A rental firm hires out machines that clean fish ponds, settling basins and culverts. It needs a tracked sludge dredging robot that a truck crane lowers into a full pond. The robot drives over the bed, gathers settled sludge and sends it ashore, so that nobody has to drain the pond or wade in.

Each week brings a new operator, who stands on the bank and cannot see the machine. It will meet rag, string and stones, be dragged out by a rope and be set down hard. It must stay put on a slope when power fails. Wearing parts must come off in the yard with hand tools.

It plugs into the firm's shore cabinets: 380 V three-phase, 20 A breaker, and a 16 mm tether with five power cores, a command pair and a stop pair. The shore line has 2.5 inch cam couplings. The crane's hook hangs 2 m or more above the floor.

This is a middle-priced product, 120 a year. The maker is a general machinery works that cuts, forms, welds, machines and paints. Foundries, forges, moulders, extruders, gear cutters, heat treaters, board assemblers and the usual component dealers supply it.

| Need | Target or limit |
|---|---|
| Depth, sealing | 10 m, IP68 |
| Discharge | 40 m³/h at 1.5 bar |
| Swept width | 600 mm or more |
| Working level | 25 mm below the tracks to 140 mm above |
| Travel | 15 m/min or more; climb and hold 20° |
| Mean ground pressure | 30 kPa or less |
| Installed power | 7.5 kW |
| Length, width, height, ready for transport | 2.2 × 1.0 × 1.2 m |
| Mass, empty | 500 kg or less |
| Pulls | recovery rope 4 kN, tether 2 kN, shore line 1.5 kN |

# The design

**What the pond asks for**

The pieces add up to about 420 kg, so I load the structure with 420 kg plus 75 kg of sludge in the head: 4.86 kN. The worst cases are a 20° slope, a jammed auger, 1 bar of water outside, the crane lift and three pulls at the tail.

A pump ashore would have to draw the line's 1.5 bar by suction, more than the atmosphere gives, so the pump rides on the robot. Hydraulic drive would pass on perhaps 65% of 7.5 kW, or 4.9 kW. The pump alone takes 4 kW, so every drive is electric.

**Bringing sludge to one mouth**

An auger with halves of opposite hand sweeps to the middle, and the two thrusts largely cancel. Driving it from one end would put a gearbox 100 mm wide outside the hood and keep it that far from a basin wall. I drive it from the centre and accept a gap in the flights there.

The flights are 270 mm across on a 60 mm tube, with 135 mm pitch. At 47 rpm the two halves displace π/4 × (0.27² − 0.06²) × 0.135 × 2 × 47 × 60 = 41 m³/h, which matches the pump. A 1.1 kW motor gives 3.75 N m × 60 × 0.72 = 162 N m. The gearbox locates the auger lengthwise, and the end bearings may float 2 mm each way.

**Stones, rag and the grid**

Forty windows of about 22 mm in the hood's shell keep out what the impeller's 30 mm passage cannot take. They pass 40 m³/h at 0.0111 / 0.0194 = 0.6 m/s. A rubber blade on each auger half wipes the twenty windows beside the gearbox. The other twenty lie behind it and cannot be wiped. If they block, the swept ones carry the flow at about 1.2 m/s. A duct rising at 48° leads to the pump, with a bolted clean-out in its floor.

**The pump stands up**

Laid flat, the pump would add about 250 mm and leave some 40 mm of the length limit. Upright, it takes the machine to about 1.02 m over its lead with the head raised. The open two-vane impeller runs 0.5 mm above a milled land. A double silicon carbide seal in oil protects the motor. The duty needs 0.0111 × 150,000 = 1.7 kW in the water, so the 4 kW motor must reach 42% in the wet end.

**Raising the head without tilting it**

A swinging arm as long as the 610 mm from mast to auger would tilt the hood by 19° over 200 mm of lift, so the lip would dig at one end and ride at the other. I use a portal sliding in two folded channels on four acetal shoes. The loaded head weighs 2.45 kN and its centre lies about 470 mm ahead of the mast. With shoes 250 mm apart and friction of 0.3, that adds 2 × 0.3 × 2.45 × 470 / 250 = 2.76 kN. The self-locking screw actuator gives 6 kN against 5.2 kN. It would stall at a friction of about 0.39. Silt may bring that, so the lift must be tried with fouled shoes, and a stronger actuator fitted if it stalls.

**Standing on mud**

Four wheels with patches of 150 × 100 mm would press 81 kPa. Two rubber tracks 150 mm wide, with 697 mm on the ground, press 4.86 / 0.209 = 23 kPa on average. A full hood shifts the weight forward and roughly doubles that at the front.

Each track has the same 1.1 kW motor on a 120:1 gearbox, rated 250 N m at a 12-tooth sprocket: 250 / 0.1146 = 2.2 kN a side. A 20° slope asks 1.7 kN in all, plus rolling and pushing. The gearbox can run backwards, so each travel motor has a 1 N m spring brake. The slope asks 0.79 N m of it, even with no help from friction.

The idler's stem slides in the track beam and is clamped by two M12 bolts. A screw inside the beam sets the tension.

**Electronics under ten metres of water**

One supply comes down the tether but four motors need separate control, so three inverters, the pump contactor and a control board travel in a welded box. Water presses its lid with 0.438 × 0.522 × 100 = 23 kN. Ribs stiffen floor and lid, and 24 bolts with steel spacers set the gasket's squeeze. The inverters cool through an aluminium panel into the wetted floor. Full load is therefore for submerged work only.

**Hose, leads and what pulls on them**

A 50 mm hose would run at 5.7 m/s and lose nearly four times the pressure. At 65 mm it runs at 3.3 m/s. A steel-helix hose with a least bend radius of 130 mm is laid on 150 mm in the stowed coil, 160 mm over the head and 300 mm or more where the lift flexes it. The supplier must confirm that figure.

The hose is clamped to the tail, and the tether is held by a grip on a steel post and passes through a bell mouth. The pump and auger leads hang in loops that allow for the lift and end in keyed plugs.

Two lugs ahead of the mast and an eye on the tail post take a three-leg sling. By my estimate all three lie above the centre of mass. If that is wrong, or a lug is weak, the machine could tip or fall from the hook. Before release the centre must be measured with the hood empty and full and the head up and down, and both lugs and the eye must be proof-loaded.

**Making 120 a year**

Frames, hood and box are S235 sheet and tube, laser-cut, folded or sawn, then welded. The axle bores and many of the threads are cut after welding, so that its heat cannot pull them out of place. Edges that hands meet are broken.

Motor and pump bodies are sand-cast iron, since cored rooms suit it and this volume would not repay die-casting tools. The castings need draft and 1.6 to 2.5 mm of machining stock. Shafts are 420 stainless, ground at their seats. Gearboxes, tracks, stators, rotors, bearings, brakes, actuator and inverters are bought.

**Assembly and yard work**

The chassis is welded and painted first. Wheels, idlers and drives follow, and the tracks are levered on with the idlers drawn back. The box is bolted down, then the complete head is lowered into the channels.

The auger enters its hood from the front. Its end bearings go on last, through caps bored right through, and are drawn on by their inner rings. Scraper lip, wiper blades and clean-out cover come off with hand tools.

**Check against the brief**

- Depth and sealing: to be tested, at 1 bar.
- Discharge: to be tested.
- Swept width: met by the lip, 776 mm against 600. The flights span 680 mm but, with a gap of about 125 mm at the gearbox, cover 555; if tests leave sludge there, deflectors are needed.
- Working level: met. The switches stop the lip 30 mm below and 164 mm above the tracks' plane, against 25 and 140.
- Speed: met on firm ground, 2,800 / 120 × 0.72 m = 16.8 m/min. More than about 10% slip in mud would take it below 15; the inverters must then run above 50 Hz.
- Slope: met for torque and brake; grip on mud to be tested.
- Mean ground pressure: met, 23 kPa against 30.
- Power: met, 4 + 3 × 1.1 + 0.2 = 7.5 kW as the sum of the drives' ratings. With their losses the cabinet gives more: the heaviest phase carries about 19 A, close to the breaker's 20 A. A jammed auger or track could push it past that, so the inverters' current limits must be set to prevent this.
- Size: met, about 1.91 × 0.84 × 1.02 m within 2.2 × 1.0 × 1.2 m.
- Mass: met on the estimate, 420 kg against 500; to be weighed.
- Tail pulls: to be proof-tested.
- Wearing parts: met for lip, wiper blades, sprockets and impeller, all bolted on. The flights are welded on, so a worn auger half is changed whole and needs a bearing puller. This stays open until flights are bolted on or the buyer accepts a puller.
- Hard set-down: not shown; the shock on axles, idler forks and lift must be worked out.
- Unseen work by new operators: open; the model has no heading or tilt sensor, and needs one.
- Shore connections: met, 2.5 inch cam coupling and nine-pole tether socket.
- Cost: not costed.

The weak spots are the unwiped half of the grid and the 15 mm between flights and shell, where gravel can wedge. A jam makes the auger back off, but the brief names stones and rag, so gap and grid must be tried with both and changed if they clog. The flights also stop about 50 mm short of the hood's sides.

design.py (build123d, millimetres) builds the pieces and their assembly, and ends with product, the parts list, where each made piece names the folder of its shop programs. Its other words: bodies: what moves as one, the first standing still; joins: how the copies of a body hold; joints: a tree, each at 0 in the pose drawn; stops: copies that meet at the end of a range; couples: gears, screws, belts and cables; cables: drawn only; order: each copy with the way it comes from, and how far; show: about six seconds of the product at work; slings: cloth or cord fast to two bodies; digs: goes into the ground; yearly: how many are made in a year; spec: the ratings, loads, sizes and flows of such a product; drives: what moves each axis; tools: tool points with their payload; tolerances: datums, sizes and fits that matter, by piece. Part 1 of 5:

FILE: design.py
"""Tracked sludge dredging robot. x runs across it toward its left side, y rearward from the hood's lip, z up from the floor."""

import math
from functools import cache
from types import SimpleNamespace

from build123d import *


LEFT, RIGHT, REAR, FRONT, UP, DOWN = (1, 0, 0), (-1, 0, 0), (0, 1, 0), (0, -1, 0), (0, 0, 1), (0, 0, -1)
SIDES = (1, -1)
ON_BASE, FROM_TOP = (Align.CENTER, Align.CENTER, Align.MIN), (Align.CENTER, Align.CENTER, Align.MAX)
COARSE = {3: 0.5, 4: 0.7, 5: 0.8, 6: 1, 8: 1.25, 10: 1.5, 12: 1.75, 16: 2}
CLEAR = {3: 3.4, 4: 4.5, 6: 6.6, 8: 9, 10: 11, 12: 13.5, 16: 17.5}
K6, SLIP, SPIGOT_PLAY = 0.01, 0.02, 0.06  # on the shaft: tight in a bearing, sliding in a bore, a pilot in its recess
CUT_PLAY = 0.6  # a laser-cut hole over what goes through it
EDGE_BREAK = 0.3  # on cut edges that a hand meets, where the piece is too long to tumble
DRAFT = 1.5
SLOPE = math.tan(math.radians(DRAFT))
STOCK, SKIM = 2.5, 1.6  # on a casting's machined faces; at the thin edge of a drafted one
GASKET, GASKET_GAP = 5, 4  # nitrile sheet of 50 Shore, free and squeezed


def polar(r, angle, centre=(0, 0)):
    return (centre[0] + r * math.cos(math.radians(angle)), centre[1] + r * math.sin(math.radians(angle)))


def ring(r, count, first=0):
    return [polar(r, first + 360 * k / count) for k in range(count)]


def corners(x, y, centre=(0, 0)):
    return [(centre[0] + a * x, centre[1] + b * y) for a, b in ((1, 1), (-1, 1), (-1, -1), (1, -1))]


def both_ends(half):
    """A turned profile from its upper half, listed from the middle outward and back."""
    return half + [(r, -z) for r, z in reversed(half)]


def through(points, z, d, depth, along=DOWN, **more):
    return [{"at": (*p, z), "along": along, "d": d, "depth": depth + 0.3 * d + 1, "open": depth, **more} for p in points]


def tapped(points, z, size, depth, blind=False, pitch=None, along=DOWN):
    """Threaded holes: depth is the full thread of a blind hole, or the wall of a through hole."""
    pitch = pitch or COARSE[size]
    core = math.ceil((size - pitch) * 10 - 0.01) / 10
    thread = depth if blind else depth + 2 * pitch
    return [{"at": (*p, z), "along": along, "d": core, "depth": thread + 2 * pitch + 0.3 * core, "tap": size, "tap_depth": thread, "pitch": pitch, **({} if blind else {"open": depth})} for p in points]


def cross_hole(r, z):
    return through([(0, r)], z, CROSS_PIN[0], 2 * r, FRONT)


def spigot(m_bore, root, way, length, cord):
    """A pilot with an O-ring groove, from its root on a flange to its end."""
    r, floor, start = (m_bore - SPIGOT_PLAY) / 2, m_bore / 2 - 0.8 * cord, 2.5
    return [(r, root), (r, root + way * start), (floor, root + way * start), (floor, root + way * (start + 1.4 * cord)), (r, root + way * (start + 1.4 * cord)), (r, root + way * (length - 1)), (r - 0.6, root + way * length)]


def groove_z(root, way, cord):
    return root + way * (2.5 + 0.7 * cord)


# ---- Track units
TRACK_X, TRACK_W, TRACK_PITCH, TRACK_LINKS = 325, 150, 60, 41
CORD, CARCASS, TREAD = 8, 14, 12  # from the running face to the steel cords and to the tread's base; the lugs' height
HORN_X, HORN_W, HORN_H = 12, 10, 16  # guide horns
DRIVE_HOLE = (32, 23)
TEETH, SPROCKET_T, TOOTH_H, TOOTH_ROOT, TOOTH_TIP = 12, 20, 13, 24, 10
SPROCKET_R = TEETH * TRACK_PITCH / (2 * math.pi) - CORD
SPROCKET_Y, SPROCKET_Z = 1344, 179
IDLER_R, IDLER_Y, WHEEL_R, WHEEL_Y = 100, 468, 60, (675, 920, 1165)  # the lowered hood clears a new track by 30 and a worn one by 10
IDLER_Z, WHEEL_Z = IDLER_R + CARCASS + TREAD, WHEEL_R + CARCASS + TREAD
BEAM, BEAM_WALL, BEAM_Z, BEAM_Y = 60, 4, 140, (630, 1190)
BEAM_TOP, BEAM_BOTTOM = BEAM_Z + BEAM / 2, BEAM_Z - BEAM / 2
BLOCK_W, BLOCK_H, AXLE_D, AXLE_WAIST = 40, 45, 25, (22, 9)  # the set screw bears in the waist
BLOCK_HOLE_Z = WHEEL_Z - (BEAM_BOTTOM - BLOCK_H / 2)
BLOCK_BORE = through([(0, BLOCK_HOLE_Z)], BEAM / 2, AXLE_D - 0.3, BEAM, ream=AXLE_D)
BLOCK_TAP = tapped([(BLOCK_W / 2, BLOCK_HOLE_Z)], 0, 8, BLOCK_W / 2 - 10, along=RIGHT)

# Road wheel, along its axle from the track's middle
WHEEL_BACK, WHEEL_RIM, WHEEL_FACE, WHEEL_HUB_R, WHEEL_WEB, WHEEL_SPOKES = 32, 62, 72, 32, 40, 5
WHEEL_SEAT, WHEEL_BEARING = 41, (20, 47, 20.6)  # double-row 3204
WHEEL_CLIP, WHEEL_BORE_R = WHEEL_SEAT + WHEEL_BEARING[2], (WHEEL_BEARING[1] - K6) / 2  # the outer ring turns, so it is the tight one
WHEEL_TURNED = [(20.5, WHEEL_BACK), (WHEEL_R - 1, WHEEL_BACK), (WHEEL_R, WHEEL_BACK + 1), (WHEEL_R, WHEEL_FACE), (24, WHEEL_FACE), (WHEEL_BORE_R, WHEEL_FACE - 0.5), (WHEEL_BORE_R, WHEEL_CLIP + 1.85), (24.75, WHEEL_CLIP + 1.85),
                (24.75, WHEEL_CLIP), (WHEEL_BORE_R, WHEEL_CLIP), (WHEEL_BORE_R, WHEEL_SEAT), (18.5, WHEEL_SEAT), (18.5, WHEEL_BACK + 7.4), (20, WHEEL_BACK + 7.4), (20, WHEEL_BACK + 0.5)]
AXLE_END = WHEEL_CLIP + 4
AXLE_TURNED = both_ends([(AXLE_WAIST[0] / 2, AXLE_WAIST[1] / 2), ((AXLE_D - 0.04) / 2, AXLE_WAIST[1] / 2), ((AXLE_D - 0.04) / 2, WHEEL_SEAT - 1.2), (11.8, WHEEL_SEAT), (10 - K6 / 2, WHEEL_SEAT), (10 - K6 / 2, WHEEL_CLIP), (9.5, WHEEL_CLIP), (9.5, WHEEL_CLIP + 1.3), (10 - K6 / 2, WHEEL_CLIP + 1.3),
                         (10 - K6 / 2, AXLE_END - 0.6), (9.4, AXLE_END), (0, AXLE_END)])

# Idler and its fork
FORK_GAP, FORK_T, FORK_H, FORK_Y = 64, 8, 100, (425, 566)  # drawn right back, the plates stay 5 short of the front road wheels
TAKE_UP = (-20, 44)  # the idler goes forward to tighten a worn track, and back to fit a new one; the track is set to sag 10 to 15
YOKE_T, YOKE_Y, YOKE_NOTCH, YOKE_NECK = 12, (530, BEAM_Y[0] - TAKE_UP[1]), (28, IDLER_Y + IDLER_R + 6), 56  # two flat yokes join the plates to the stem, round the idler's rim
STEM, STEM_END, STEM_NUT, STEM_NUT_T = 50, 800, 43, 12  # the stem slides in the track beam, and a tapped plate shuts its tail
STEM_Z = BEAM_TOP - BEAM_WALL - STEM / 2
STEM_BOLT_Y, STEM_WASHER, NUT_BAR = (675, 775), (13, 24, 2.5), (24, 140, 12)  # two M12 in slots clamp it under the beam's top wall, which so takes the idler's moments
STEM_HOLES = [h for y in STEM_BOLT_Y for h in through([(STEM / 2, 0)], y, CLEAR[12], BEAM_WALL, RIGHT)]
NUT_BAR_HOLES = tapped([(0, y) for y in STEM_BOLT_Y], NUT_BAR[2], 12, NUT_BAR[2])
BEAM_SLOTS = [SimpleNamespace(z=y + sum(TAKE_UP) / 2, length=TAKE_UP[1] - TAKE_UP[0] + CLEAR[12], width=CLEAR[12], high=BEAM_WALL + 1, floor=BEAM / 2 - BEAM_WALL - 1, crown=BEAM / 2) for y in STEM_BOLT_Y]
ROD_Z, ROD_L, ROD_WASHER, THIN_NUT = 134, 440, (17, 30, 3), 8  # the M16 rod lies inside the beam, in the line of the track's pull, and only pushes; jammed nuts are its collar and its head
TENSION_LUG, TENSION_LUG_T, BEAM_DRAIN = 54, 8, 4  # its collar bears on this plate in the beam's rear end
ROD_END = BEAM_Y[1] + TENSION_LUG_T + 2 * THIN_NUT + 2
STEM_NUT_HOLES = tapped([(0, ROD_Z)], STEM_NUT_T, 16, STEM_NUT_T)
IDLER_RIM, IDLER_HUB, IDLER_SEAT = 10, 30, 8  # half widths
IDLER_TURNED = both_ends([(IDLER_R, IDLER_HUB), (24, IDLER_HUB), (WHEEL_BORE_R, IDLER_HUB - 0.5), (WHEEL_BORE_R, IDLER_SEAT), (20.5, IDLER_SEAT)])
IDLER_AXLE_END = FORK_GAP / 2 - 0.3
IDLER_AXLE_TURNED = both_ends([(13, IDLER_SEAT), (10 - K6 / 2, IDLER_SEAT), (10 - K6 / 2, IDLER_AXLE_END - 0.6), (9.4, IDLER_AXLE_END), (0, IDLER_AXLE_END)])
IDLER_AXLE_HOLES = tapped([(0, 0)], IDLER_AXLE_END, 10, 20, True) + tapped([(0, 0)], -IDLER_AXLE_END, 10, 20, True, along=UP)
FORK_BOTTOM = IDLER_Z - FORK_H / 2


def bush(bore, outside, low, high, lead=0.5):
    return [(bore / 2 + lead, low), (outside / 2 - lead, low), (outside / 2, low + lead), (outside / 2, high - lead), (outside / 2 - lead, high), (bore / 2 + lead, high), (bore / 2, high - lead), (bore / 2, low + lead)]


IDLER_SLEEVE_TURNED = bush(20.05, 25, IDLER_SEAT + 14, FORK_GAP / 2)

# ---- The two sizes of gearbox, a planetary stage of 3:1 and a worm: output along x, worm along z
AUGER_BOX = SimpleNamespace(centres=63, w=88, h=110, nose=62, face=50, sleeve=56, neck=154, tail=68, barrel_r=36, bore=25, spigot=80, face_r=54, bolts=ring(47.5, 6, 30), feet=(33, 43), wheel_r=50, worm_r=12.5, ratio=60, torque=160)
TRAVEL_BOX = SimpleNamespace(centres=75, w=100, h=130, nose=74, face=56, sleeve=60, neck=170, tail=78, barrel_r=39, bore=28, spigot=95, face_r=65, bolts=ring(57.5, 6, 30), feet=(39, 52), wheel_r=60, worm_r=14.5, ratio=120, torque=260)
B14_SPIGOT, B14_SPIGOT_L, B14_FLANGE, B14_FLANGE_T, B14_BOLT_R, B14_SHAFT, B14_SHAFT_L = 80, 3, 120, 10, 50, 19, 40  # IEC 80 B14
B14_RING, B14_GROOVE = (84, 2), (2.8, 1.5)  # an O-ring in the gearbox's flange keeps the coupling dry

# ---- Sprocket cartridge, along the shaft from the gearbox's face
GEARBOX_X, SIDE_X, SIDE_T = 156, 232, 10
CARTRIDGE_X = GEARBOX_X + TRAVEL_BOX.face
CARTRIDGE_FLANGE, CARTRIDGE_R, CARTRIDGE_L, CARTRIDGE_D, CARTRIDGE_SEATS = SIDE_X - CARTRIDGE_X, 67, 90, 76, (16, 65)
CARTRIDGE_CLIP, CARTRIDGE_SEAL, CARTRIDGE_RECESS = CARTRIDGE_SEATS[1] + 14, CARTRIDGE_SEATS[0] - 2.5, (TRAVEL_BOX.spigot + SPIGOT_PLAY) / 2
CARTRIDGE_TURNED = [(CARTRIDGE_RECESS, 0), (CARTRIDGE_R - 1, 0), (CARTRIDGE_R, 1), (CARTRIDGE_R, CARTRIDGE_FLANGE - 1), (CARTRIDGE_R - 1, CARTRIDGE_FLANGE), (CARTRIDGE_D / 2, CARTRIDGE_FLANGE), (CARTRIDGE_D / 2, CARTRIDGE_L - 1),
                    (CARTRIDGE_D / 2 - 1, CARTRIDGE_L), (31.5, CARTRIDGE_L), (31, CARTRIDGE_L - 0.5), (31, CARTRIDGE_CLIP + 2.15), (32.5, CARTRIDGE_CLIP + 2.15), (32.5, CARTRIDGE_CLIP), (31, CARTRIDGE_CLIP), (31, CARTRIDGE_SEATS[0]),
                    (24.5, CARTRIDGE_SEATS[0]), (24.5, CARTRIDGE_SEAL), (26, CARTRIDGE_SEAL), (26, 4.5), (26.4, 3.5), (CARTRIDGE_RECESS, 3.5)]
CARTRIDGE_HOLES = through(TRAVEL_BOX.bolts, CARTRIDGE_FLANGE, CLEAR[8], CARTRIDGE_FLANGE)
SPROCKET_BACK = TRACK_X - SPROCKET_T / 2 - CARTRIDGE_X
HUB_BACK, HUB_END, HUB_PILOT, HUB_BORE = SPROCKET_BACK - 12, SPROCKET_BACK + 66, 56, 34.99  # pressed on, so that the key does not hammer when the track reverses
SPROCKET_BOLTS = ring(39, 6)
HUB_TURNED = [(18, HUB_BACK), (49, HUB_BACK), (50, HUB_BACK + 1), (50, SPROCKET_BACK - 0.5), (49.5, SPROCKET_BACK), (HUB_PILOT / 2, SPROCKET_BACK), (HUB_PILOT / 2, HUB_END - 1), (HUB_PILOT / 2 - 1, HUB_END),
              (18, HUB_END), (HUB_BORE / 2, HUB_END - 0.5), (HUB_BORE / 2, HUB_BACK + 0.5)]
HUB_HOLES = tapped(SPROCKET_BOLTS, SPROCKET_BACK, 10, SPROCKET_BACK - HUB_BACK)
SPROCKET_HOLES = through(SPROCKET_BOLTS, SPROCKET_T, CLEAR[10], SPROCKET_T)
SPROCKET_SLEEVE_TURNED = bush(35.05, 45, CARTRIDGE_CLIP, HUB_BACK)
DRIVE_TAIL, DRIVE_END, DRIVE_NECK_R = -TRAVEL_BOX.face - TRAVEL_BOX.sleeve + 2, HUB_END - 1, (TRAVEL_BOX.bore - SLIP) / 2
DRIVE_SHAFT_TURNED = [(0, DRIVE_TAIL), (DRIVE_NECK_R - 0.8, DRIVE_TAIL), (DRIVE_NECK_R, DRIVE_TAIL + 0.8), (DRIVE_NECK_R, 4.1), (17.5 + K6 / 2, 7.6), (17.5 + K6 / 2, CARTRIDGE_SEATS[0] + 14), (20.5, CARTRIDGE_SEATS[0] + 14),
                      (20.5, CARTRIDGE_SEATS[1]), (17.5 + K6 / 2, CARTRIDGE_SEATS[1]), (17.5 + K6 / 2, DRIVE_END - 0.8), (16.7, DRIVE_END), (0, DRIVE_END)]
DRIVE_SHAFT_HOLES = tapped([(0, 0)], DRIVE_END, 12, 28, True)


def keyseat(middle, length, width, shaft):
    """A DIN 6885 A key in a shaft along z, on its +x side."""
    high, deep, hub = {2: (2, 1.2, 1), 6: (6, 3.5, 2.8), 8: (7, 4, 3.3), 10: (8, 5, 3.3)}[width]
    return SimpleNamespace(z=middle, length=length, width=width, high=high, floor=shaft / 2 - deep, crown=shaft / 2, roof=shaft / 2 + hub)


GEARBOX_KEY, HUB_KEY = keyseat(-TRAVEL_BOX.face, 90, 8, TRAVEL_BOX.bore), keyseat((HUB_BACK + HUB_END) / 2, 70, 10, 35)  # 73 and 79 MPa on their flanks at 250 N m
END_WASHER_T = 6

# ---- Chassis
CROSS_Y, TAIL_Y = (832, 1050), 1465
TAIL_BACK = TAIL_Y + BEAM / 2
SIDE_BOSS_R = 76
SIDE_HOLES = through([(SPROCKET_Y + y, SPROCKET_Z + z) for y, z in TRAVEL_BOX.bolts], SIDE_T, CLEAR[8], SIDE_T)
DECK_Z, DECK_T, DECK_W, DECK_Y, DECK_WINDOW = 286, 6, 150, (1015, TAIL_BACK), (80, 330)
LEG_WALL = 3
POST_X, POST_T, POST_Y, POST_TOP, TOW_EYE, EYE_D = -60, 10, (1532, 1626), 546, (1540, 240), 26  # the low eye takes the recovery rope
GRIP, GRIP_THREAD, GRIP_STUD, GRIP_L = (1596, 350), 32, 24, 48  # the tether's grip lies fore and aft on the centre line; the pull draws its shoulder against a plate on the post
GRIP_PLATE, GRIP_SLOT = (32, 76), 18  # the plate's free end and its height; the tether is laid in through the slot
BELL_BORE, BELL_R, BELL_NECK, BELL_RIM = 18, 48, (56, 50), (118, 8)  # the grip's nut is a bell mouth: up to a right angle, the 16 tether bends no tighter than three diameters
BELL_L = GRIP_STUD + BELL_R
BELL_TURNED = [(BELL_BORE / 2, 0), (BELL_NECK[0] / 2 - 1, 0), (BELL_NECK[0] / 2, 1), (BELL_NECK[0] / 2, BELL_NECK[1]), (BELL_RIM[0] / 2, BELL_L - BELL_RIM[1]), (BELL_RIM[0] / 2, BELL_L - 1.5), (BELL_RIM[0] / 2 - 1.5, BELL_L), (BELL_BORE / 2, BELL_L)]
BELL_HOLES = tapped([(0, 0)], 0, GRIP_THREAD, 17, True, 1.5, UP)
RAIL_D, RAIL_WALL, RAIL_END, RAIL_AT = 26.9, 2.6, -135, (1598, 502)
HOSE_POST_X, HOSE_POST_T = 148.5, 8  # the hose is clamped to a seat on the rail and a post of its own, which take the shore line's pull
HOSE_POST_SCREWS = [(1505, 230), (1560, 440)]  # two holes hold the post to the table while its edges are broken
CLAMP, CLAMP_SPLIT, CLAMP_PITCH = (120, 36, 45), 1, 94  # one half: long, wide, high
CLAMP_X, CLAMP_BACK, CLAMP_SEAT, TAIL_DIP = 80, 28, (-10, 50), 18  # clamp and seat lie so far behind the rail, and slope with the hose, which so leads straight aft
CLAMP_SEAT_TOP, CLAMP_AXIS = RAIL_D / 2 + HOSE_POST_T, CLAMP[2] + CLAMP_SPLIT / 2
CLAMP_BOLTS = [(CLAMP_X + s * CLAMP_PITCH / 2, CLAMP_BACK) for s in SIDES]
CLAMP_SEAT_HOLES = tapped(CLAMP_BOLTS, HOSE_POST_T, 8, HOSE_POST_T)


def by_rail(back, up):
    """A place in the side view, from the tail rail's centre: along the hose, and square to it."""
    return polar(up, 90 - TAIL_DIP, polar(back, -TAIL_DIP, RAIL_AT))


TAIL_CLAMP = (CLAMP_X, *by_rail(CLAMP_BACK, CLAMP_SEAT_TOP + CLAMP_AXIS))

# ---- Mast
LIFT = (-150, 50)
MAST_Y, CHANNEL, CHANNEL_WALL, CHANNEL_X, CHANNEL_Z = 762, (80, 45), 5, 182, (85, 622)
PORTAL_X, PORTAL, PORTAL_WALL, PORTAL_Z = 124, (50, 40), 4, (CHANNEL_Z[0] - LIFT[0], 778)
BAR, BAR_Z = 50, 747
# A crane's three-leg sling, with its hook 2 m or more above the floor, takes a lug on each channel and the eye in the tether post's top.
# All three lie above the centre of mass, and the lugs so far before it that the rear leg carries 15% with a full hood
LIFT_EYE, LIFT_EYE_R, LIFT_ROOT, REAR_EYE = (530, 380), 30, ((732, 788), (310, 410)), (1558, 516)
SHOE_H, SHOE_PLAY, SHOE_CHAMFER, SHOE_LEG, SHOE_Z = 60, 0.6, 4, 25, (270, 520)  # the chamfers clear the channel's bends
SHOE_SHIM = (19, 26, 1.5)  # under each shoe, chosen from 0 to 3 to suit the welded mast
SHOE_W, SHOE_BASE = CHANNEL[0] - 2 * CHANNEL_WALL - 2 * SHOE_PLAY, CHANNEL_X - CHANNEL_WALL - SHOE_PLAY - SHOE_SHIM[2] - PORTAL_X - PORTAL[1]
PEG_D, PEG_OUT = 18, 9  # bar welded through the posts: a peg for each shoe, a sleeve for each arm bolt
SHOE_SLOT, SHOE_SOCKET = PORTAL[0] + 0.8, (PEG_D + 1, PEG_OUT - 1)  # room for the tube's tolerance and its paint
STOP_Z = SHOE_Z[1] + SHOE_H / 2 + LIFT[1] + 6.5
ARM_BOLT_Z = (325, 385, 445)
PORTAL_HOLES = [h for z in ARM_BOLT_Z + SHOE_Z for h in through([(0, PORTAL[1] / 2)], z, PEG_D + 0.2, PORTAL[1], FRONT)]
POST_SLEEVE_HOLES = through([(0, 0)], PORTAL[1], 10.2, PORTAL[1])
PLATE_T = 8
LEAD_D, LEAD_CLIP_Y, LEAD_CLIP_Z, CLIP_AXIS, CLIP_SCREW, CLIP_FOOT = 16, 728, (415, 355), 10.3, 14.5, 1.8  # two clips hold the head's leads to its right arm
ARM_HOLES = tapped([(LEAD_CLIP_Y, z + CLIP_SCREW) for z in LEAD_CLIP_Z], PLATE_T, 5, PLATE_T)
ARM_WINDOW = [(335, 255, 20), (372, 221, 20), (520, 272, 20), (520, 332, 20), (335, 332, 20)]
LUG_REACH, LUG_R, LUG_GAP, PIN_D = 40, 22, 26, 12  # each pair of lugs is welded on a pin, with a spacer between them; painted, they leave the actuator play, and the lock nut is only run up to them
PIN_TOP, PIN_BOTTOM = BAR_Z - BAR / 2 - LUG_REACH, BEAM_Z
ACTUATOR_D, ACTUATOR_L, ACTUATOR_ROD, ACTUATOR_EYE_W = 50, 347, 25, 25
CAN_D, CAN_Y, CAN_L, GEAR_CASE = 62, 58, 186, (26, 66)  # its motor hangs behind the tube
HOSE_X, HOSE_ID, HOSE_OD, RING_D, RING_WALL, RING_L, RING_FLARE = 95, 65, 73, 88.9, 5, 35, 2.5
RING_AT, RING_TILT = (758, 823), 20  # the ring leans with the hose's arch
STAY_L, STAY_T = 30, 6  # a wedge under the ring
RING_TURNED = [(RING_D / 2 - RING_WALL + RING_FLARE, 0), (RING_D / 2, 0), (RING_D / 2, RING_L), (RING_D / 2 - RING_WALL + RING_FLARE, RING_L), (RING_D / 2 - RING_WALL, RING_L - 2 * RING_FLARE), (RING_D / 2 - RING_WALL, 2 * RING_FLARE)]

# ---- Hood and auger
HOOD_W, HOOD_T, HOOD_R, CHEEK_T, CHEEK_R, CHEEK_KNEE, ROOF_Y, FLOOR_Y = 800, 4, 154, 6, 160, 328, 86, 20
AUGER_Y, AUGER_Z = 152, 277
AUGER = (AUGER_Y, AUGER_Z)
SHELL_W, ROOF_Z, FLOOR_Z = HOOD_W - 2 * CHEEK_T, AUGER_Z + HOOD_R, AUGER_Z - HOOD_R
HATCH_W, HATCH_Y, HATCH_ANGLE = 152, 140, 40  # where the gearbox's neck passes the roof
WINDOW_W, WINDOW_ARC, WINDOW_X, WINDOW_ANGLES = 22, 8.3, [28 * k - 98 for k in range(8)], range(-60, -19, 10)  # the suction grid, 190 cm2 at 0.6 m/s, passes 22, the impeller 30
LIP_W, LIP_T, LIP_BEVEL, LIP_LAND = 70, 6, 20, 1
LIP_SCREWS = [(120 * k, 48) for k in range(-3, 4)]
LIP_HOLES = tapped(LIP_SCREWS, LIP_T, 8, LIP_T)
CAP_BOLTS, CAP_D, CAP_T, CAP_BOSS = ring(45, 4), 132, 5, 72
CAP_JOINT, CAP_FACE = HOOD_W / 2 + CAP_T, HOOD_W / 2 + 2 * CAP_T  # the cap is bored through, so that its bearing goes on last; a cover under the same screws shuts it
CAP_HOLES, CAP_COVER_HOLES = (through(CAP_BOLTS, face, 10, CAP_T) for face in (CAP_JOINT, CAP_FACE))
CHEEK_HOLES = tapped([(AUGER_Y + y, AUGER_Z + z) for y, z in CAP_BOLTS], CHEEK_T, 8, CHEEK_T)
CAP_FLOAT = 2  # a cap finds its place on the stub before its screws are tightened
FLIGHT_R, FLIGHT_PITCH, FLIGHT_T, FLIGHT_ARC, FLIGHT_X, FLIGHTS, AUGER_TURN = 135, 135, 4, 245, 64, 3, 150
WIPER_W, WIPER_TURN, PADDLE_R = 52, 136, 122  # a paddle on each half's inner flight carries a rubber blade, which wipes the grid beside the gearbox at every turn and throws rag and stones off it
WIPER_X = FLIGHT_X + FLIGHT_PITCH * WIPER_TURN / 360 - (FLIGHT_T + 1 + WIPER_W) / 2
BLADE_R, BLADE_T, STRIP_W = (92, 148), 8, 24
WIPER_BOLTS = [(108, s * 13) for s in SIDES]
PADDLE_HOLES = tapped(WIPER_BOLTS, PLATE_T, 6, PLATE_T)
CORE_D, CORE_WALL, CORE_X, CORE_SEAT = 60, 5, (60, 344), 51  # both ends are bored for hub and stub; the welded half is straightened between centres to 0.1
AUGER_HUB_END, STUB_ROOT, PILOT_D = 136, 320, CORE_SEAT - 0.04
CROSS_PIN, CROSS_PIN_X = (8, 50), 124  # spring pins tie both hubs to the shaft, home against the gearbox's output, which so takes the flights' thrust without end play
CORE_TURNED = [(CORE_SEAT / 2 + 0.5, CORE_X[0]), (CORE_D / 2, CORE_X[0]), (CORE_D / 2, CORE_X[1]), (CORE_SEAT / 2 + 0.5, CORE_X[1]), (CORE_SEAT / 2, CORE_X[1] - 0.5), (CORE_SEAT / 2, STUB_ROOT), (CORE_D / 2 - CORE_WALL, STUB_ROOT),
               (CORE_D / 2 - CORE_WALL, AUGER_HUB_END), (CORE_SEAT / 2, AUGER_HUB_END), (CORE_SEAT / 2, CORE_X[0] + 0.5)]
CORE_HOLES, AUGER_HUB_HOLES = cross_hole(CORE_D / 2, CROSS_PIN_X), cross_hole(CORE_SEAT / 2, CROSS_PIN_X)
AUGER_SHAFT_HOLES = cross_hole(12.5, CROSS_PIN_X) + cross_hole(12.5, -CROSS_PIN_X)
AUGER_HUB_TURNED = bush(25.05, PILOT_D, AUGER_BOX.sleeve, AUGER_HUB_END, 0.4)
AUGER_SHAFT_TURNED = both_ends([(12.5 - SLIP / 2, AUGER_HUB_END - 1), (11.5, AUGER_HUB_END), (0, AUGER_HUB_END)])
AUGER_KEY, FLIGHT_KEYS = keyseat(0, 90, 8, 25), [keyseat(s * 86, 56, 8, 25) for s in SIDES]  # a key drives each half, with 89 MPa at 160 N m
STUB_SHOULDER, STUB_SEAT, AUGER_BEARING, CAP_NOSE, CAP_SEALS = CORE_X[1] + 4, 374, (30, 62, 20), 349, (362, 369.6)  # two seals with grease between them, 4 behind a slinger
STUB_END = SHELL_W / 2 - 1  # the auger goes in between the cheeks
STUB_R, CAP_BORE_R = (AUGER_BEARING[0] + K6) / 2, (AUGER_BEARING[1] + SLIP) / 2  # the inner ring turns under the load, so it is the tight one, on a ground k6 seat; the outer ring slides in H7
BEARING_FACE, BEARING_FLOAT = STUB_SEAT + AUGER_BEARING[2], 2  # the gearbox locates the auger; each outer ring has this room to its circlip and to its cover
STUB_WASHER = (6.6, 38, 5)  # shaft end washer GB/T 892 B38: it clamps the inner ring to the sleeve; its bolt takes threadlocker
STUB_TURNED = [(0, STUB_ROOT), (PILOT_D / 2 - 0.4, STUB_ROOT), (PILOT_D / 2, STUB_ROOT + 0.4), (PILOT_D / 2, STUB_SHOULDER), (STUB_R, STUB_SHOULDER), (STUB_R, STUB_END - 1), (STUB_R - 1, STUB_END), (0, STUB_END)]
STUB_HOLES = tapped([(0, 0)], STUB_END, 6, 16, True)  # a stud in this thread draws the bearing on by its inner ring
SLINGER_R, SLINGER_T, SLEEVE_BORE_R = 30, 3, STUB_R + 0.03
AUGER_SLEEVE_TURNED = [(15.5, STUB_SHOULDER), (SLINGER_R - 0.5, STUB_SHOULDER), (SLINGER_R, STUB_SHOULDER + 0.5), (SLINGER_R, STUB_SHOULDER + SLINGER_T), (20, STUB_SHOULDER + SLINGER_T), (20, STUB_SEAT - 2), (19, STUB_SEAT), (15.5, STUB_SEAT),
                       (SLEEVE_BORE_R, STUB_SEAT - 0.5), (SLEEVE_BORE_R, STUB_SHOULDER + 0.5)]
CAP_CLIP, CAP_RING, CAP_ROOM = STUB_SEAT - BEARING_FLOAT, (58, 2), (22, CAP_FACE - 3)  # the circlip backs the seals; the cover has an O-ring, and room for the stub's bolt
CAP_TURNED = [(CAP_BORE_R + 0.6, CAP_JOINT), (CAP_BORE_R, CAP_JOINT - 1.5), (CAP_BORE_R, CAP_CLIP), (32.5, CAP_CLIP), (32.5, CAP_CLIP - 2.15), (CAP_BORE_R, CAP_CLIP - 2.15), (CAP_BORE_R, CAP_NOSE + 0.5), (31.5, CAP_NOSE),
              (CAP_BOSS / 2 - 1, CAP_NOSE), (CAP_BOSS / 2, CAP_NOSE + 1), (CAP_BOSS / 2, HOOD_W / 2), (CAP_D / 2 - 0.5, HOOD_W / 2), (CAP_D / 2, HOOD_W / 2 + 0.5), (CAP_D / 2, CAP_JOINT - EDGE_BREAK), (CAP_D / 2 - EDGE_BREAK, CAP_JOINT)]
CAP_COVER_TURNED = [(0, CAP_ROOM[1]), CAP_ROOM, (CAP_ROOM[0], BEARING_FACE + BEARING_FLOAT), *reversed(spigot(AUGER_BEARING[1], CAP_JOINT, -1, CAP_JOINT - BEARING_FACE - BEARING_FLOAT, CAP_RING[1])),
                    (CAP_D / 2 - EDGE_BREAK, CAP_JOINT), (CAP_D / 2, CAP_JOINT + EDGE_BREAK), (CAP_D / 2, CAP_FACE - 2), (CAP_D / 2 - 2, CAP_FACE), (0, CAP_FACE)]
MOTOR_Y = AUGER_Y + AUGER_BOX.centres
SEAT_T, SEAT_W, SEAT_Y = 10, 384, (208, 305)
WING_BOLTS, NOSE_BOLTS = corners(175, 17, (0, 256)), [(-45, 106), (45, 106)]
SEAT_HOLES = tapped(WING_BOLTS, SEAT_T, 10, SEAT_T)
PUMP_Y, PUMP_Z, PUMP_TURN, PUMP_DECK_T = 460, 384, 8, 10
PUMP_DECK_Z, DECK_END, ARM_X, ARM_CHIN = PUMP_Z - GASKET_GAP - PUMP_DECK_T, 566, PORTAL_X - PLATE_T, -78
DUCT_W, DUCT_ARC, DUCT_KNEE, DUCT_Y = 108, (-70, -8), (303, 139), (410, 512)  # from the chamber behind the grid to the pump: 40 m3/h run through it at 1.4 m/s, and stones roll back down it
DUCT_FLOOR_W, DUCT_FLOOR_T, CLEAN_OUT, CLEAN_OUT_AT, COVER_RIM = 160, 5, (130, 90), 120, 20  # its clean-out lies so far up the slope; the cover is under water and needs no gasket
DUCT_FLOOR = [polar(HOOD_R, DUCT_ARC[0], AUGER), DUCT_KNEE, (DUCT_Y[1], PUMP_DECK_Z)]  # along its wetted face
DUCT_ROOF = [polar(HOOD_R, DUCT_ARC[1], AUGER), (DUCT_Y[0], PUMP_DECK_Z)]  # along its outer face
CLEAN_OUT_BOLTS = [(u * (CLEAN_OUT[0] / 2 + COVER_RIM / 2), s * (DUCT_FLOOR_W - COVER_RIM) / 2) for u in (-1, 0, 1) for s in SIDES]
INLET_D = 80
PUMP_FEET, FOOT_SPACER = [polar(142, a) for a in (-45, 105, 225)], (10.5, 25, GASKET_GAP)  # each foot stands on steel, which sets the gasket's squeeze
PUMP_DECK_HOLES = tapped([(x, PUMP_Y + y) for x, y in PUMP_FEET], PUMP_DECK_T, 10, PUMP_DECK_T)

# ---- The two sizes of submersible motor, along the shaft from the mounting face
MOTOR = SimpleNamespace(bore=105, body_r=58, rib=(4, 2.2), low=20, foot=10, foot_r=73, foot_bolts=ring(66.5, 4, 45), high=180, lug_t=14, flange_r=63, lug_c=68, lug_r=9, lugs=4, first_lug=0, bolt=6,
                        stack=(52, 140), winding=20, rotor_d=60, core_d=28, bridge=164, bridge_t=7, boss_r=29, top_bearing=(17, 40, 12), wave=1.9, lead=(37, 12), cord=2.5,
                        cap_t=11, cap_r=(54, 45), top=247, boss=0, wall=6, roof=9, gland=(-23, 0), eyes=[(27, 0)])
PUMP = SimpleNamespace(bore=170, body_r=94, rib=(8, 3), low=165, foot=15, foot_r=None, foot_bolts=ring(108, 6, 30), high=414, lug_t=16, flange_r=100, lug_c=108, lug_r=11, lugs=6, first_lug=30, bolt=8,
                       stack=(235, 345), winding=43, rotor_d=90, core_d=34, bridge=394, bridge_t=10, boss_r=32, top_bearing=(25, 52, 15), wave=2.4, lead=(58, 24), cord=3,
                       cap_t=16, cap_r=(92, 83), top=498, boss=8, wall=8, roof=12, gland=polar(56, 225), eyes=ring(48, 2, 165))
RIBS, RIB_FLANK, LUG_FLANK = 12, 25, 55
GLAND_THREAD, EYE_SHANK, EYE_PAD, VENT_SCREW = 25, 13, 25, (-7, -6)  # the screw on the pump's cap shuts the hole for its leak test
CAP_BOSSES, CAP_EDGE = [*((p, 34) for p in PUMP.eyes), (PUMP.gland, 42), (VENT_SCREW, 30)], 6  # on the pump's cap, with their diameters at the root; its rounded edge
DOWEL, DOWEL_AT, DOWEL_RIB = (4, 12), (0, 44), 13  # tight in the small motor's bridge, it enters a rib in the bolted cap and takes the brake's 1 N m with 23 N


def collar_r(m):
    return m.body_r + m.rib[1] + 0.6


def lug_bolts(m):
    return ring(m.lug_c, m.lugs, m.first_lug)


def housing_turned(m):
    r, out, back, under = m.bore / 2, m.lug_c + m.lug_r + 5, m.low + m.foot, m.high - m.lug_t
    foot = [(m.foot_r, m.low), (m.foot_r, back)] if m.foot_r else [(out, m.low), (out, back)]
    return [(r + 0.6, m.low), *foot, (collar_r(m), back), (collar_r(m), under), (out, under), (out, m.high), (r + 0.6, m.high), (r, m.high - 1.5), (r, m.bridge), (r - 2, m.bridge), (r - 2, m.stack[1]), (r, m.stack[1]), (r, m.low + 1.5)]


def housing_holes(m):
    top = tapped(lug_bolts(m), m.high, m.bolt, m.lug_t) if m is MOTOR else through(lug_bolts(m), m.high, CLEAR[m.bolt], m.lug_t)
    return top + through(m.foot_bolts, m.low, CLEAR[m.bolt], m.foot, UP)


def cap_skirt(m):
    return m.bridge + m.bridge_t


def cap_crown(m):
    return m.top - m.boss


def cap_turned(m):
    out, face = m.lug_c + m.lug_r + 5, m.high + m.cap_t
    return [(0, cap_skirt(m)), *reversed(spigot(m.bore, m.high, -1, m.high - cap_skirt(m), m.cord)), (out, m.high), (out, face), (m.cap_r[0] + 1, face), (m.cap_r[0] + 1, m.top), (0, m.top)]


def earth_point(m):
    """Under the pad of the cap's first eye."""
    return (1.35 * m.eyes[0][0], 1.35 * m.eyes[0][1], cap_crown(m) - EYE_PAD)


def cap_holes(m):
    earth = tapped([earth_point(m)[:2]], earth_point(m)[2], 4, 8, True, along=UP)
    own = tapped([VENT_SCREW], m.top, 8, m.boss + m.roof) if m is PUMP else [{"at": (*DOWEL_AT, cap_skirt(m)), "along": UP, "d": DOWEL[0] + 0.2, "depth": 8}]
    return through(lug_bolts(m), m.high + m.cap_t, CLEAR[m.bolt], m.cap_t) + tapped([m.gland], m.top, GLAND_THREAD, m.boss + m.roof, pitch=1.5) + tapped(m.eyes, m.top, m.bolt, EYE_SHANK + 2, True) + earth + own


def bridge_top(m):
    return m.bridge + m.top_bearing[2] + m.wave + 4


def bridge_turned(m):
    r, seat, top = (m.bore - SPIGOT_PLAY) / 2, m.top_bearing[1] / 2, bridge_top(m)
    return [(seat + 0.5, m.bridge), (r - 0.8, m.bridge), (r, m.bridge + 0.8), (r, cap_skirt(m)), (m.boss_r, cap_skirt(m)), (m.boss_r, top - 1), (m.boss_r - 1, top), (seat - 4.5, top), (seat - 4.5, top - 4), (seat, top - 4), (seat, m.bridge + 0.5)]


def lead_hole(m):
    return polar(m.lead[0], math.degrees(math.atan2(m.gland[1], m.gland[0])))


BRAKE = SimpleNamespace(d=56, length=32, screws=ring(24, 3, 30), flange=3, disc=5, gap=0.3, bore=8, hub=(14, 10))  # under each travel motor's cap
BRAKE_Z = bridge_top(MOTOR)
BRAKE_KEY = keyseat(BRAKE_Z + BRAKE.flange + BRAKE.hub[1] / 2, 8, 2, BRAKE.bore)


def bridge_holes(m):
    own = tapped(BRAKE.screws, BRAKE_Z, 3, 10, True) + through([DOWEL_AT], m.bridge, DOWEL[0] - 0.2, m.bridge_t, UP, ream=DOWEL[0] - 0.02) if m is MOTOR else []
    return through([lead_hole(m)], m.bridge, m.lead[1], m.bridge_t, UP) + own


def shaft_top(m):
    """From the rotor's shoulder to the upper bearing."""
    d, _, w = m.top_bearing
    return [(m.core_d / 2 + 1.5, m.stack[0]), (m.core_d / 2 + 0.025, m.stack[0]), (m.core_d / 2 + 0.025, m.stack[1]), (d / 2 + 2.5, m.stack[1] + 6), (d / 2 + 2.5, m.bridge), (d / 2 + K6 / 2, m.bridge), (d / 2 + K6 / 2, m.bridge + w - 0.6), (d / 2 - 0.6, m.bridge + w)]


SHIELD_FACE, SHIELD_SEAT, SHIELD_TOP, SHIELD_POCKET, MOTOR_SEALS = -PLATE_T, 14, 29, (32, 44, 8), (0, 7.6)  # two seals with grease between them
SHIELD_NOSE, MOTOR_SHAFT_END, BRAKE_END = SHIELD_FACE - B14_SPIGOT_L, SHIELD_FACE - B14_SHAFT_L, BRAKE_Z + BRAKE.flange + BRAKE.hub[1] + 2
SHIELD_TURNED = [(20.5, SHIELD_NOSE), (B14_SPIGOT / 2 - 0.8, SHIELD_NOSE), ((B14_SPIGOT - SPIGOT_PLAY) / 2, SHIELD_NOSE + 0.8), ((B14_SPIGOT - SPIGOT_PLAY) / 2, SHIELD_FACE), (B14_FLANGE / 2 - 0.5, SHIELD_FACE), (B14_FLANGE / 2, SHIELD_FACE + 0.5),
                 (B14_FLANGE / 2, 0), (MOTOR.foot_r - 1, 0), (MOTOR.foot_r, 1), (MOTOR.foot_r, MOTOR.low), *spigot(MOTOR.bore, MOTOR.low, 1, SHIELD_TOP - MOTOR.low, MOTOR.cord), (26.5, SHIELD_TOP), (26, SHIELD_TOP - 0.5), (26, SHIELD_SEAT),
                 (22.5, SHIELD_SEAT), (22.5, MOTOR_SEALS[1] + 2.4), (18, MOTOR_SEALS[1] + 2.4), (18, MOTOR_SEALS[1]), (20, MOTOR_SEALS[1]), (20, SHIELD_NOSE + 0.5)]
B14_BOLTS, MOUNT_BOLTS = ring(B14_BOLT_R, 4), ring(66.5, 4)
SHIELD_HOLES = tapped(B14_BOLTS, SHIELD_FACE, 6, 12, True, along=UP) + tapped(MOTOR.foot_bolts + MOUNT_BOLTS, MOTOR.low, 6, MOTOR.low)
MOTOR_KEY = keyseat(SHIELD_FACE - B14_SHAFT_L / 2, 32, 6, B14_SHAFT)
MOTOR_SHAFT_TURNED = [(0, MOTOR_SHAFT_END), (B14_SHAFT / 2 - 0.8, MOTOR_SHAFT_END), ((B14_SHAFT - SLIP) / 2, MOTOR_SHAFT_END + 0.8), ((B14_SHAFT - SLIP) / 2, SHIELD_FACE), (11.9, SHIELD_FACE), (12.5 + K6 / 2, SHIELD_FACE + 1.5), (12.5 + K6 / 2, SHIELD_TOP),
                      (MOTOR.core_d / 2 + 1.5, SHIELD_TOP), *shaft_top(MOTOR), ((BRAKE.bore - SLIP) / 2, MOTOR.bridge + MOTOR.top_bearing[2]), ((BRAKE.bore - SLIP) / 2, BRAKE_END - 0.4), (BRAKE.bore / 2 - 0.4, BRAKE_END), (0, BRAKE_END)]

# ---- Pump's wet end, along the shaft from its foot
VOLUTE_MID, VOLUTE_R, VOLUTE_HALF, VOLUTE_WALL, VOLUTE_CENTRE, VOLUTE_TOP, VOLUTE_BORE, COVER_R, COVER_T = 42, 122, 34, 6, (7, -4), 82, 150, 116, 11
OUTLET_BORE, OUTLET_D, OUTLET_Y, OUTLET_FLANGE, OUTLET_T = 55, 67, 130, 140, 14
COVER_BOLT_R, VOLUTE_SPIGOT, COVER_PAD_Z = 104, 13, 61
CUTWATER, SPIRAL = (93, 46), ((101, 100), (114, 150))  # radius and angle of the tongue's tip, 25 off the vanes, and of the wall that runs on from it
LAND_R, LAND_Z = 72, 15.5  # a milled land, 0.5 under the vanes; the impeller's shim sets the gap
OUTLET_BOLTS, COVER_BOLTS = ring(55, 4, 45), ring(COVER_BOLT_R, 6)
COVER_TAPS, FEET_HOLES = tapped(ring(COVER_BOLT_R, 6, PUMP_TURN), VOLUTE_TOP, 8, 11, True), through(PUMP_FEET, VOLUTE_MID, CLEAR[10], VOLUTE_MID)
OUTLET_TAPS = [h for x, z in OUTLET_BOLTS for h in tapped([(HOSE_X + x, OUTLET_Y)], VOLUTE_MID + z, 10, OUTLET_T + 1, along=FRONT)]
NECK_R, NECK_Z, COLLAR_R, OIL_BORE, OIL_LOW = 78, (113, PUMP.low - 15), 95, 105, 73
SEAL_SEAT_D, SEAL_RING_D, SEAL_SEAT_H, SEAL_Z, PUMP_SEAT, PUMP_SHAFT_D = 45, 41, 8, (83, 121), 143, 28
OIL_TOP, OIL_PLUG_Z = PUMP_SEAT + 32, 137  # filled upright to the plug, the oil stands 9 over the upper seal's faces, with air above it

OIL_TURNED = [(OIL_BORE / 2 + 0.6, OIL_LOW), *reversed(spigot(VOLUTE_BORE, VOLUTE_TOP, -1, VOLUTE_TOP - OIL_LOW, 3)), (COVER_R, VOLUTE_TOP), (COVER_R, VOLUTE_TOP + COVER_T), (COLLAR_R, VOLUTE_TOP + COVER_T), (COLLAR_R, NECK_Z[1]), (125, NECK_Z[1]), (125, PUMP.low),
              *spigot(PUMP.bore, PUMP.low, 1, OIL_TOP - PUMP.low, PUMP.cord), (31.5, OIL_TOP), (31, OIL_TOP - 0.5), (31, PUMP_SEAT), (27, PUMP_SEAT), (27, PUMP_SEAT - 3), (16, PUMP_SEAT - 3), (16, SEAL_Z[1] + SEAL_SEAT_H),
              (SEAL_SEAT_D / 2, SEAL_Z[1] + SEAL_SEAT_H), (SEAL_SEAT_D / 2, SEAL_Z[1]), (OIL_BORE / 2, SEAL_Z[1]), (OIL_BORE / 2, OIL_LOW + 1.5)]
PLATE_SCREWS = ring(62, 4, 45)
OIL_PLUG = (0, NECK_R + 2, OIL_PLUG_Z)
OIL_HOLES = through(COVER_BOLTS, VOLUTE_TOP, CLEAR[8], COVER_T, UP) + tapped(PUMP.foot_bolts, PUMP.low, 8, PUMP.low - NECK_Z[1]) + tapped(PLATE_SCREWS, OIL_LOW, 6, 11, True, along=UP)
OIL_PLUG_SEAT, OIL_PLUG_TAP = 23, tapped([OIL_PLUG[:2]], OIL_PLUG_Z, 16, 13, pitch=1.5, along=FRONT)
PLATE_LOW = OIL_LOW - 7
SEAL_PLATE_TURNED = [(16, PLATE_LOW), (70, PLATE_LOW), (71, PLATE_LOW + 1), (71, OIL_LOW), *spigot(OIL_BORE, OIL_LOW, 1, SEAL_Z[0] - OIL_LOW, 2.5), (SEAL_SEAT_D / 2 + 0.5, SEAL_Z[0]), (SEAL_SEAT_D / 2, SEAL_Z[0] - 0.5),
                     (SEAL_SEAT_D / 2, SEAL_Z[0] - SEAL_SEAT_H), (16, SEAL_Z[0] - SEAL_SEAT_H)]
SEAL_PLATE_HOLES = through(PLATE_SCREWS, PLATE_LOW, CLEAR[6], OIL_LOW - PLATE_LOW, UP, countersink=13.6)
IMPELLER_R, IMPELLER_Z, SHROUD_T, IMPELLER_HUB, IMPELLER_BORE, VANES, VANE_WRAP, VANE_T = 68, (16, 64), 7, (19, 36), 22, 2, 170, 6
IMPELLER_TURNED = [(IMPELLER_BORE / 2 + 0.5, IMPELLER_HUB[1]), (IMPELLER_HUB[0] + 2, IMPELLER_HUB[1]), (IMPELLER_HUB[0] + 2, IMPELLER_Z[0]), (IMPELLER_R + 2, IMPELLER_Z[0]), (IMPELLER_R + 2, IMPELLER_Z[1]),
                   (IMPELLER_BORE / 2 + 0.5, IMPELLER_Z[1]), (IMPELLER_BORE / 2, IMPELLER_Z[1] - 0.5), (IMPELLER_BORE / 2, IMPELLER_HUB[1] + 0.5)]
IMPELLER_KEY = keyseat(50, 20, 6, IMPELLER_BORE)
PUMP_SHAFT_END, SHIM = IMPELLER_HUB[1] + 1, (22.1, 30, 0.5)
PUMP_SHOULDER = IMPELLER_Z[1] + SHIM[2]
PUMP_SHAFT_TURNED = [(0, PUMP_SHAFT_END), (10.3, PUMP_SHAFT_END), ((IMPELLER_BORE - SLIP) / 2, PUMP_SHAFT_END + 0.7), ((IMPELLER_BORE - SLIP) / 2, PUMP_SHOULDER), (PUMP_SHAFT_D / 2 - 0.7, PUMP_SHOULDER), (PUMP_SHAFT_D / 2, PUMP_SHOULDER + 2),
                     (PUMP_SHAFT_D / 2, PUMP_SEAT - 3), (15 + K6 / 2, PUMP_SEAT - 1), (15 + K6 / 2, OIL_TOP), (PUMP.core_d / 2 + 1.5, OIL_TOP), *shaft_top(PUMP), (0, PUMP.bridge + PUMP.top_bearing[2])]
PUMP_SHAFT_HOLES = tapped([(0, 0)], PUMP_SHAFT_END, 10, 20, True, along=UP)
ELBOW_RUN, ELBOW_R, TAIL_L, BARBS, BARB_PITCH = 38, 45, 76, 5, 13
ELBOW_HOLES = [h for x, z in OUTLET_BOLTS for h in through([(x, 0)], z, CLEAR[10], OUTLET_T, REAR)]
ELBOW_SEAT_R = 43
ELBOW_Y, OUTLET_Z = PUMP_Y + OUTLET_Y + GASKET_GAP, PUMP_Z + VOLUTE_MID
RISER_Y, RISER_Z = ELBOW_Y + ELBOW_RUN + ELBOW_R, OUTLET_Z + ELBOW_R
ARCH_R, BOW_R, COIL_R = 160, 300, 150  # the hose's least radii: the arch rides with the head, the bow flexes with the lift, the tail is stowed in a coil and is laid out aft for work
HOSE_END, COIL_CLIP_AT = (120, 1868, 315), 450  # a narrow clip sits on the coil, so far from the hose's end
HOSE_BENDS = [((HOSE_X, RISER_Y, 576), ARCH_R), ((HOSE_X, 605, 786), ARCH_R),  # corner, radius
              ((HOSE_X, 905, 860), BOW_R), ((195, 1245, 655), 700), ((CLAMP_X, *polar(-105, -TAIL_DIP, TAIL_CLAMP[1:])), 400),
              *((corner, COIL_R) for corner in ((CLAMP_X, *polar(120, -TAIL_DIP, TAIL_CLAMP[1:])), (CLAMP_X, 1822, 284), (255, 1544, 192), (240, 1526, 534), (*HOSE_END[:2], 558)))]

# ---- Control box
BOX_Y, BOX, BOX_T, BOX_Z, CREASE_Z, CREASE, BEND_R = 1256, (390, 474), 4, (330, 496), 408, 10, 5
FLANGE, FLANGE_T, RIM_T, RIM_W, GASKET_W = (438, 522), 8, 6, 36, 34
LID_SPACER = (8.4, 13, GASKET_GAP)  # one at each bolt sets the gasket's squeeze
LID_BOLTS = [(s * 208, 77 * k) for s in SIDES for k in range(-3, 4)] + [(80 * k, s * 250) for s in SIDES for k in range(-2, 3)]
FLANGE_HOLES = tapped(LID_BOLTS, FLANGE_T, 8, FLANGE_T)
RIM_Z = BOX_Z[1] + FLANGE_T + GASKET_GAP
HIP, HIP_RUN, LID_TOP = 18, 90, (202, 286)
TUCK = (CREASE_Z - BOX_Z[0]) * math.tan(math.radians(CREASE))
SOCKET_Z, SOCKET_X, LIFT_SOCKET_X, TEST_PLUG_X, TETHER_SOCKET = 450, (-119, -76, -33, 53), 10, 88, (20, 436)  # all sockets have their backs inside the box
SOCKET_BACK, PLUG_END = 14, 56  # from the wall's outer face
FEET, FOOT_H = corners(60, 130), BOX_Z[0] - DECK_Z - DECK_T
FOOT_HOLE = 20.4
FLOOR_RIB, FLOOR_RIB_X, LID_RIB_T = (438, 34), 34, 6  # against 1 bar of water
EARTH_TAB, EARTH_TAB_AT = (20, 26), (60, 470)  # on the left wall
FOOT_TURNED = [(0, 0), (14, 0), (15, 1), (15, FOOT_H), (9.9, FOOT_H), (9.9, FOOT_H + BOX_T - 0.5), (9.4, FOOT_H + BOX_T), (0, FOOT_H + BOX_T)]
FOOT_HOLES = tapped([(0, 0)], 0, 10, 17, True, along=UP) + tapped([(0, 0)], FOOT_H + BOX_T, 6, 12, True)
PANEL, PANEL_T = (336, 420), 8
PANEL_Z = BOX_Z[0] + BOX_T + PANEL_T
INVERTER, INVERTER_X, INVERTER_Y, CONTACTOR, CONTACTOR_X = (68, 142, 110), (-125, 42, 125), -22, (45, 125, 86), -42
SUPPLY, SUPPLY_AT, PROBE_AT, EARTH_AT = (220, 62, 31), (-40, 176), (-140, -185), (-88, 100)
BLOCK, BLOCK_AT, FUSES, FUSES_X, EARTH_BAR, EARTH_BAR_AT = (88, 45, 50), (115, 100), (53, 46, 45), (-135, -27, 27), (56, 9, 12), (124, 172)
BOARD, BOARD_T, BOARD_AT, STANDOFF_H = (190, 80), 1.6, (0, -158), 10
BOARD_HOLES = corners(BOARD[0] / 2 - 5, BOARD[1] / 2 - 5)
BOARD_PORTS = {"supply": (52, 29), "lift": (52, -29), "contactor": (24, 31), "drives": (-8, 31), "tether": (-44, 31), "probe": (-52, -31), "position": (-28, -31)}


def ears(centre, length, across=False):
    return [(centre[0] + s * (length / 2 + 6) * across, centre[1] + s * (length / 2 + 6) * (not across)) for s in SIDES]


UNIT_SCREWS = [*(p for x in INVERTER_X for p in ears((x, INVERTER_Y), INVERTER[1])), *ears((CONTACTOR_X, INVERTER_Y), CONTACTOR[1]), *ears(SUPPLY_AT, SUPPLY[0], True), *ears(BLOCK_AT, BLOCK[1]),
               *(p for x in FUSES_X for p in ears((x, BLOCK_AT[1]), FUSES[1])), *ears(EARTH_BAR_AT, EARTH_BAR[0], True), PROBE_AT]
STANDOFFS = [(BOARD_AT[0] + x, BOARD_AT[1] + y) for x, y in BOARD_HOLES]
PANEL_HOLES = tapped(UNIT_SCREWS + [EARTH_AT], PANEL_T, 4, PANEL_T) + tapped(STANDOFFS, PANEL_T, 3, PANEL_T)
FRONT_HOLES = tapped([(x, SOCKET_Z) for x in SOCKET_X], BOX_T, 25, BOX_T, pitch=1.5) + tapped([(LIFT_SOCKET_X, SOCKET_Z), (TEST_PLUG_X, SOCKET_Z)], BOX_T, 16, BOX_T, pitch=1.5)
BACK_HOLES = tapped([(-TETHER_SOCKET[0], TETHER_SOCKET[1])], BOX_T, 32, BOX_T, pitch=1.5)
LID_EARTH = (-120, RIM_Z + 13)
LID_RIB_HOLES, EARTH_TAB_HOLES = tapped([LID_EARTH], LID_RIB_T, 4, LID_RIB_T), tapped([(0, 0)], LID_RIB_T, 4, LID_RIB_T)


# ---- Sketches and features that many pieces share
def outline(points, plane=Plane.XY):
    """A polygon; a third number rounds that corner."""
    flat = [p[:2] for p in points]
    if sum(a[0] * b[1] - a[1] * b[0] for a, b in zip(flat, flat[1:] + flat[:1])) < 0:
        flat.reverse()
    with BuildSketch(plane) as sketch:
        Polygon(*flat, align=None)
        for p in points:
            if len(p) == 3:
                fillet(sketch.vertices().sort_by_distance(p[:2])[0], p[2])
    return sketch.sketch


def half_section(points):
    return outline(points, Plane.XZ)


def circles(points, d):
    with Locations(*points):
        Circle(d / 2, mode=Mode.SUBTRACT)


def drill(holes):
    """Cuts a table of holes; threads are plain, at their major diameter."""
    for h in holes:
        r, wide = h["d"] / 2, h.get("tap", h.get("ream", h["d"])) / 2
        if "open" in h:
            sink = h.get("countersink", 2 * wide) / 2
            shape = [(0, -0.01), (sink, -0.01), *([(wide, sink - wide)] if sink > wide else []), (wide, h["open"] + 0.01), (0, h["open"] + 0.01)]
        else:
            shape = [(0, 0), (wide, 0), *([(wide, h["tap_depth"]), (r, h["tap_depth"])] if "tap" in h else []), (r, h["depth"] - 0.6 * r), (0, h["depth"])]
        axis = Plane(h["at"], z_dir=h["along"])
        revolve(axis * half_section(shape), Axis(h["at"], h["along"]), mode=Mode.SUBTRACT)


def mill_keyseat(key):
    with BuildSketch(Plane((key.floor, 0, key.z), x_dir=UP, z_dir=LEFT)) as slot:
        SlotOverall(key.length, key.width)
    extrude(slot.sketch, amount=key.high, mode=Mode.SUBTRACT)


def broach_keyway(key, low, high):
    with Locations((key.roof / 2, 0, (low + high) / 2)):
        Box(key.roof, key.width + 0.04, high - low, mode=Mode.SUBTRACT)


def turned(profile, holes=(), keys=()):
    with BuildPart() as piece:
        revolve(half_section(profile), Axis.Z)
        drill(holes)
        for key in keys:
            mill_keyseat(key)
    return piece.part


def box_tube(w, h, wall, low, high, holes=()):
    with BuildPart() as tube:
        with BuildSketch(Plane.XY.offset(low)):
            RectangleRounded(w, h, 2 * wall)
            RectangleRounded(w - 2 * wall, h - 2 * wall, wall, mode=Mode.SUBTRACT)
        extrude(amount=high - low)
        drill(holes)
    return tube.part


def round_tube(d, wall, low, high, holes=()):
    with BuildPart() as tube:
        with BuildSketch(Plane.XY.offset(low)):
            Circle(d / 2)
            Circle(d / 2 - wall, mode=Mode.SUBTRACT)
        extrude(amount=high - low)
        drill(holes)
    return tube.part
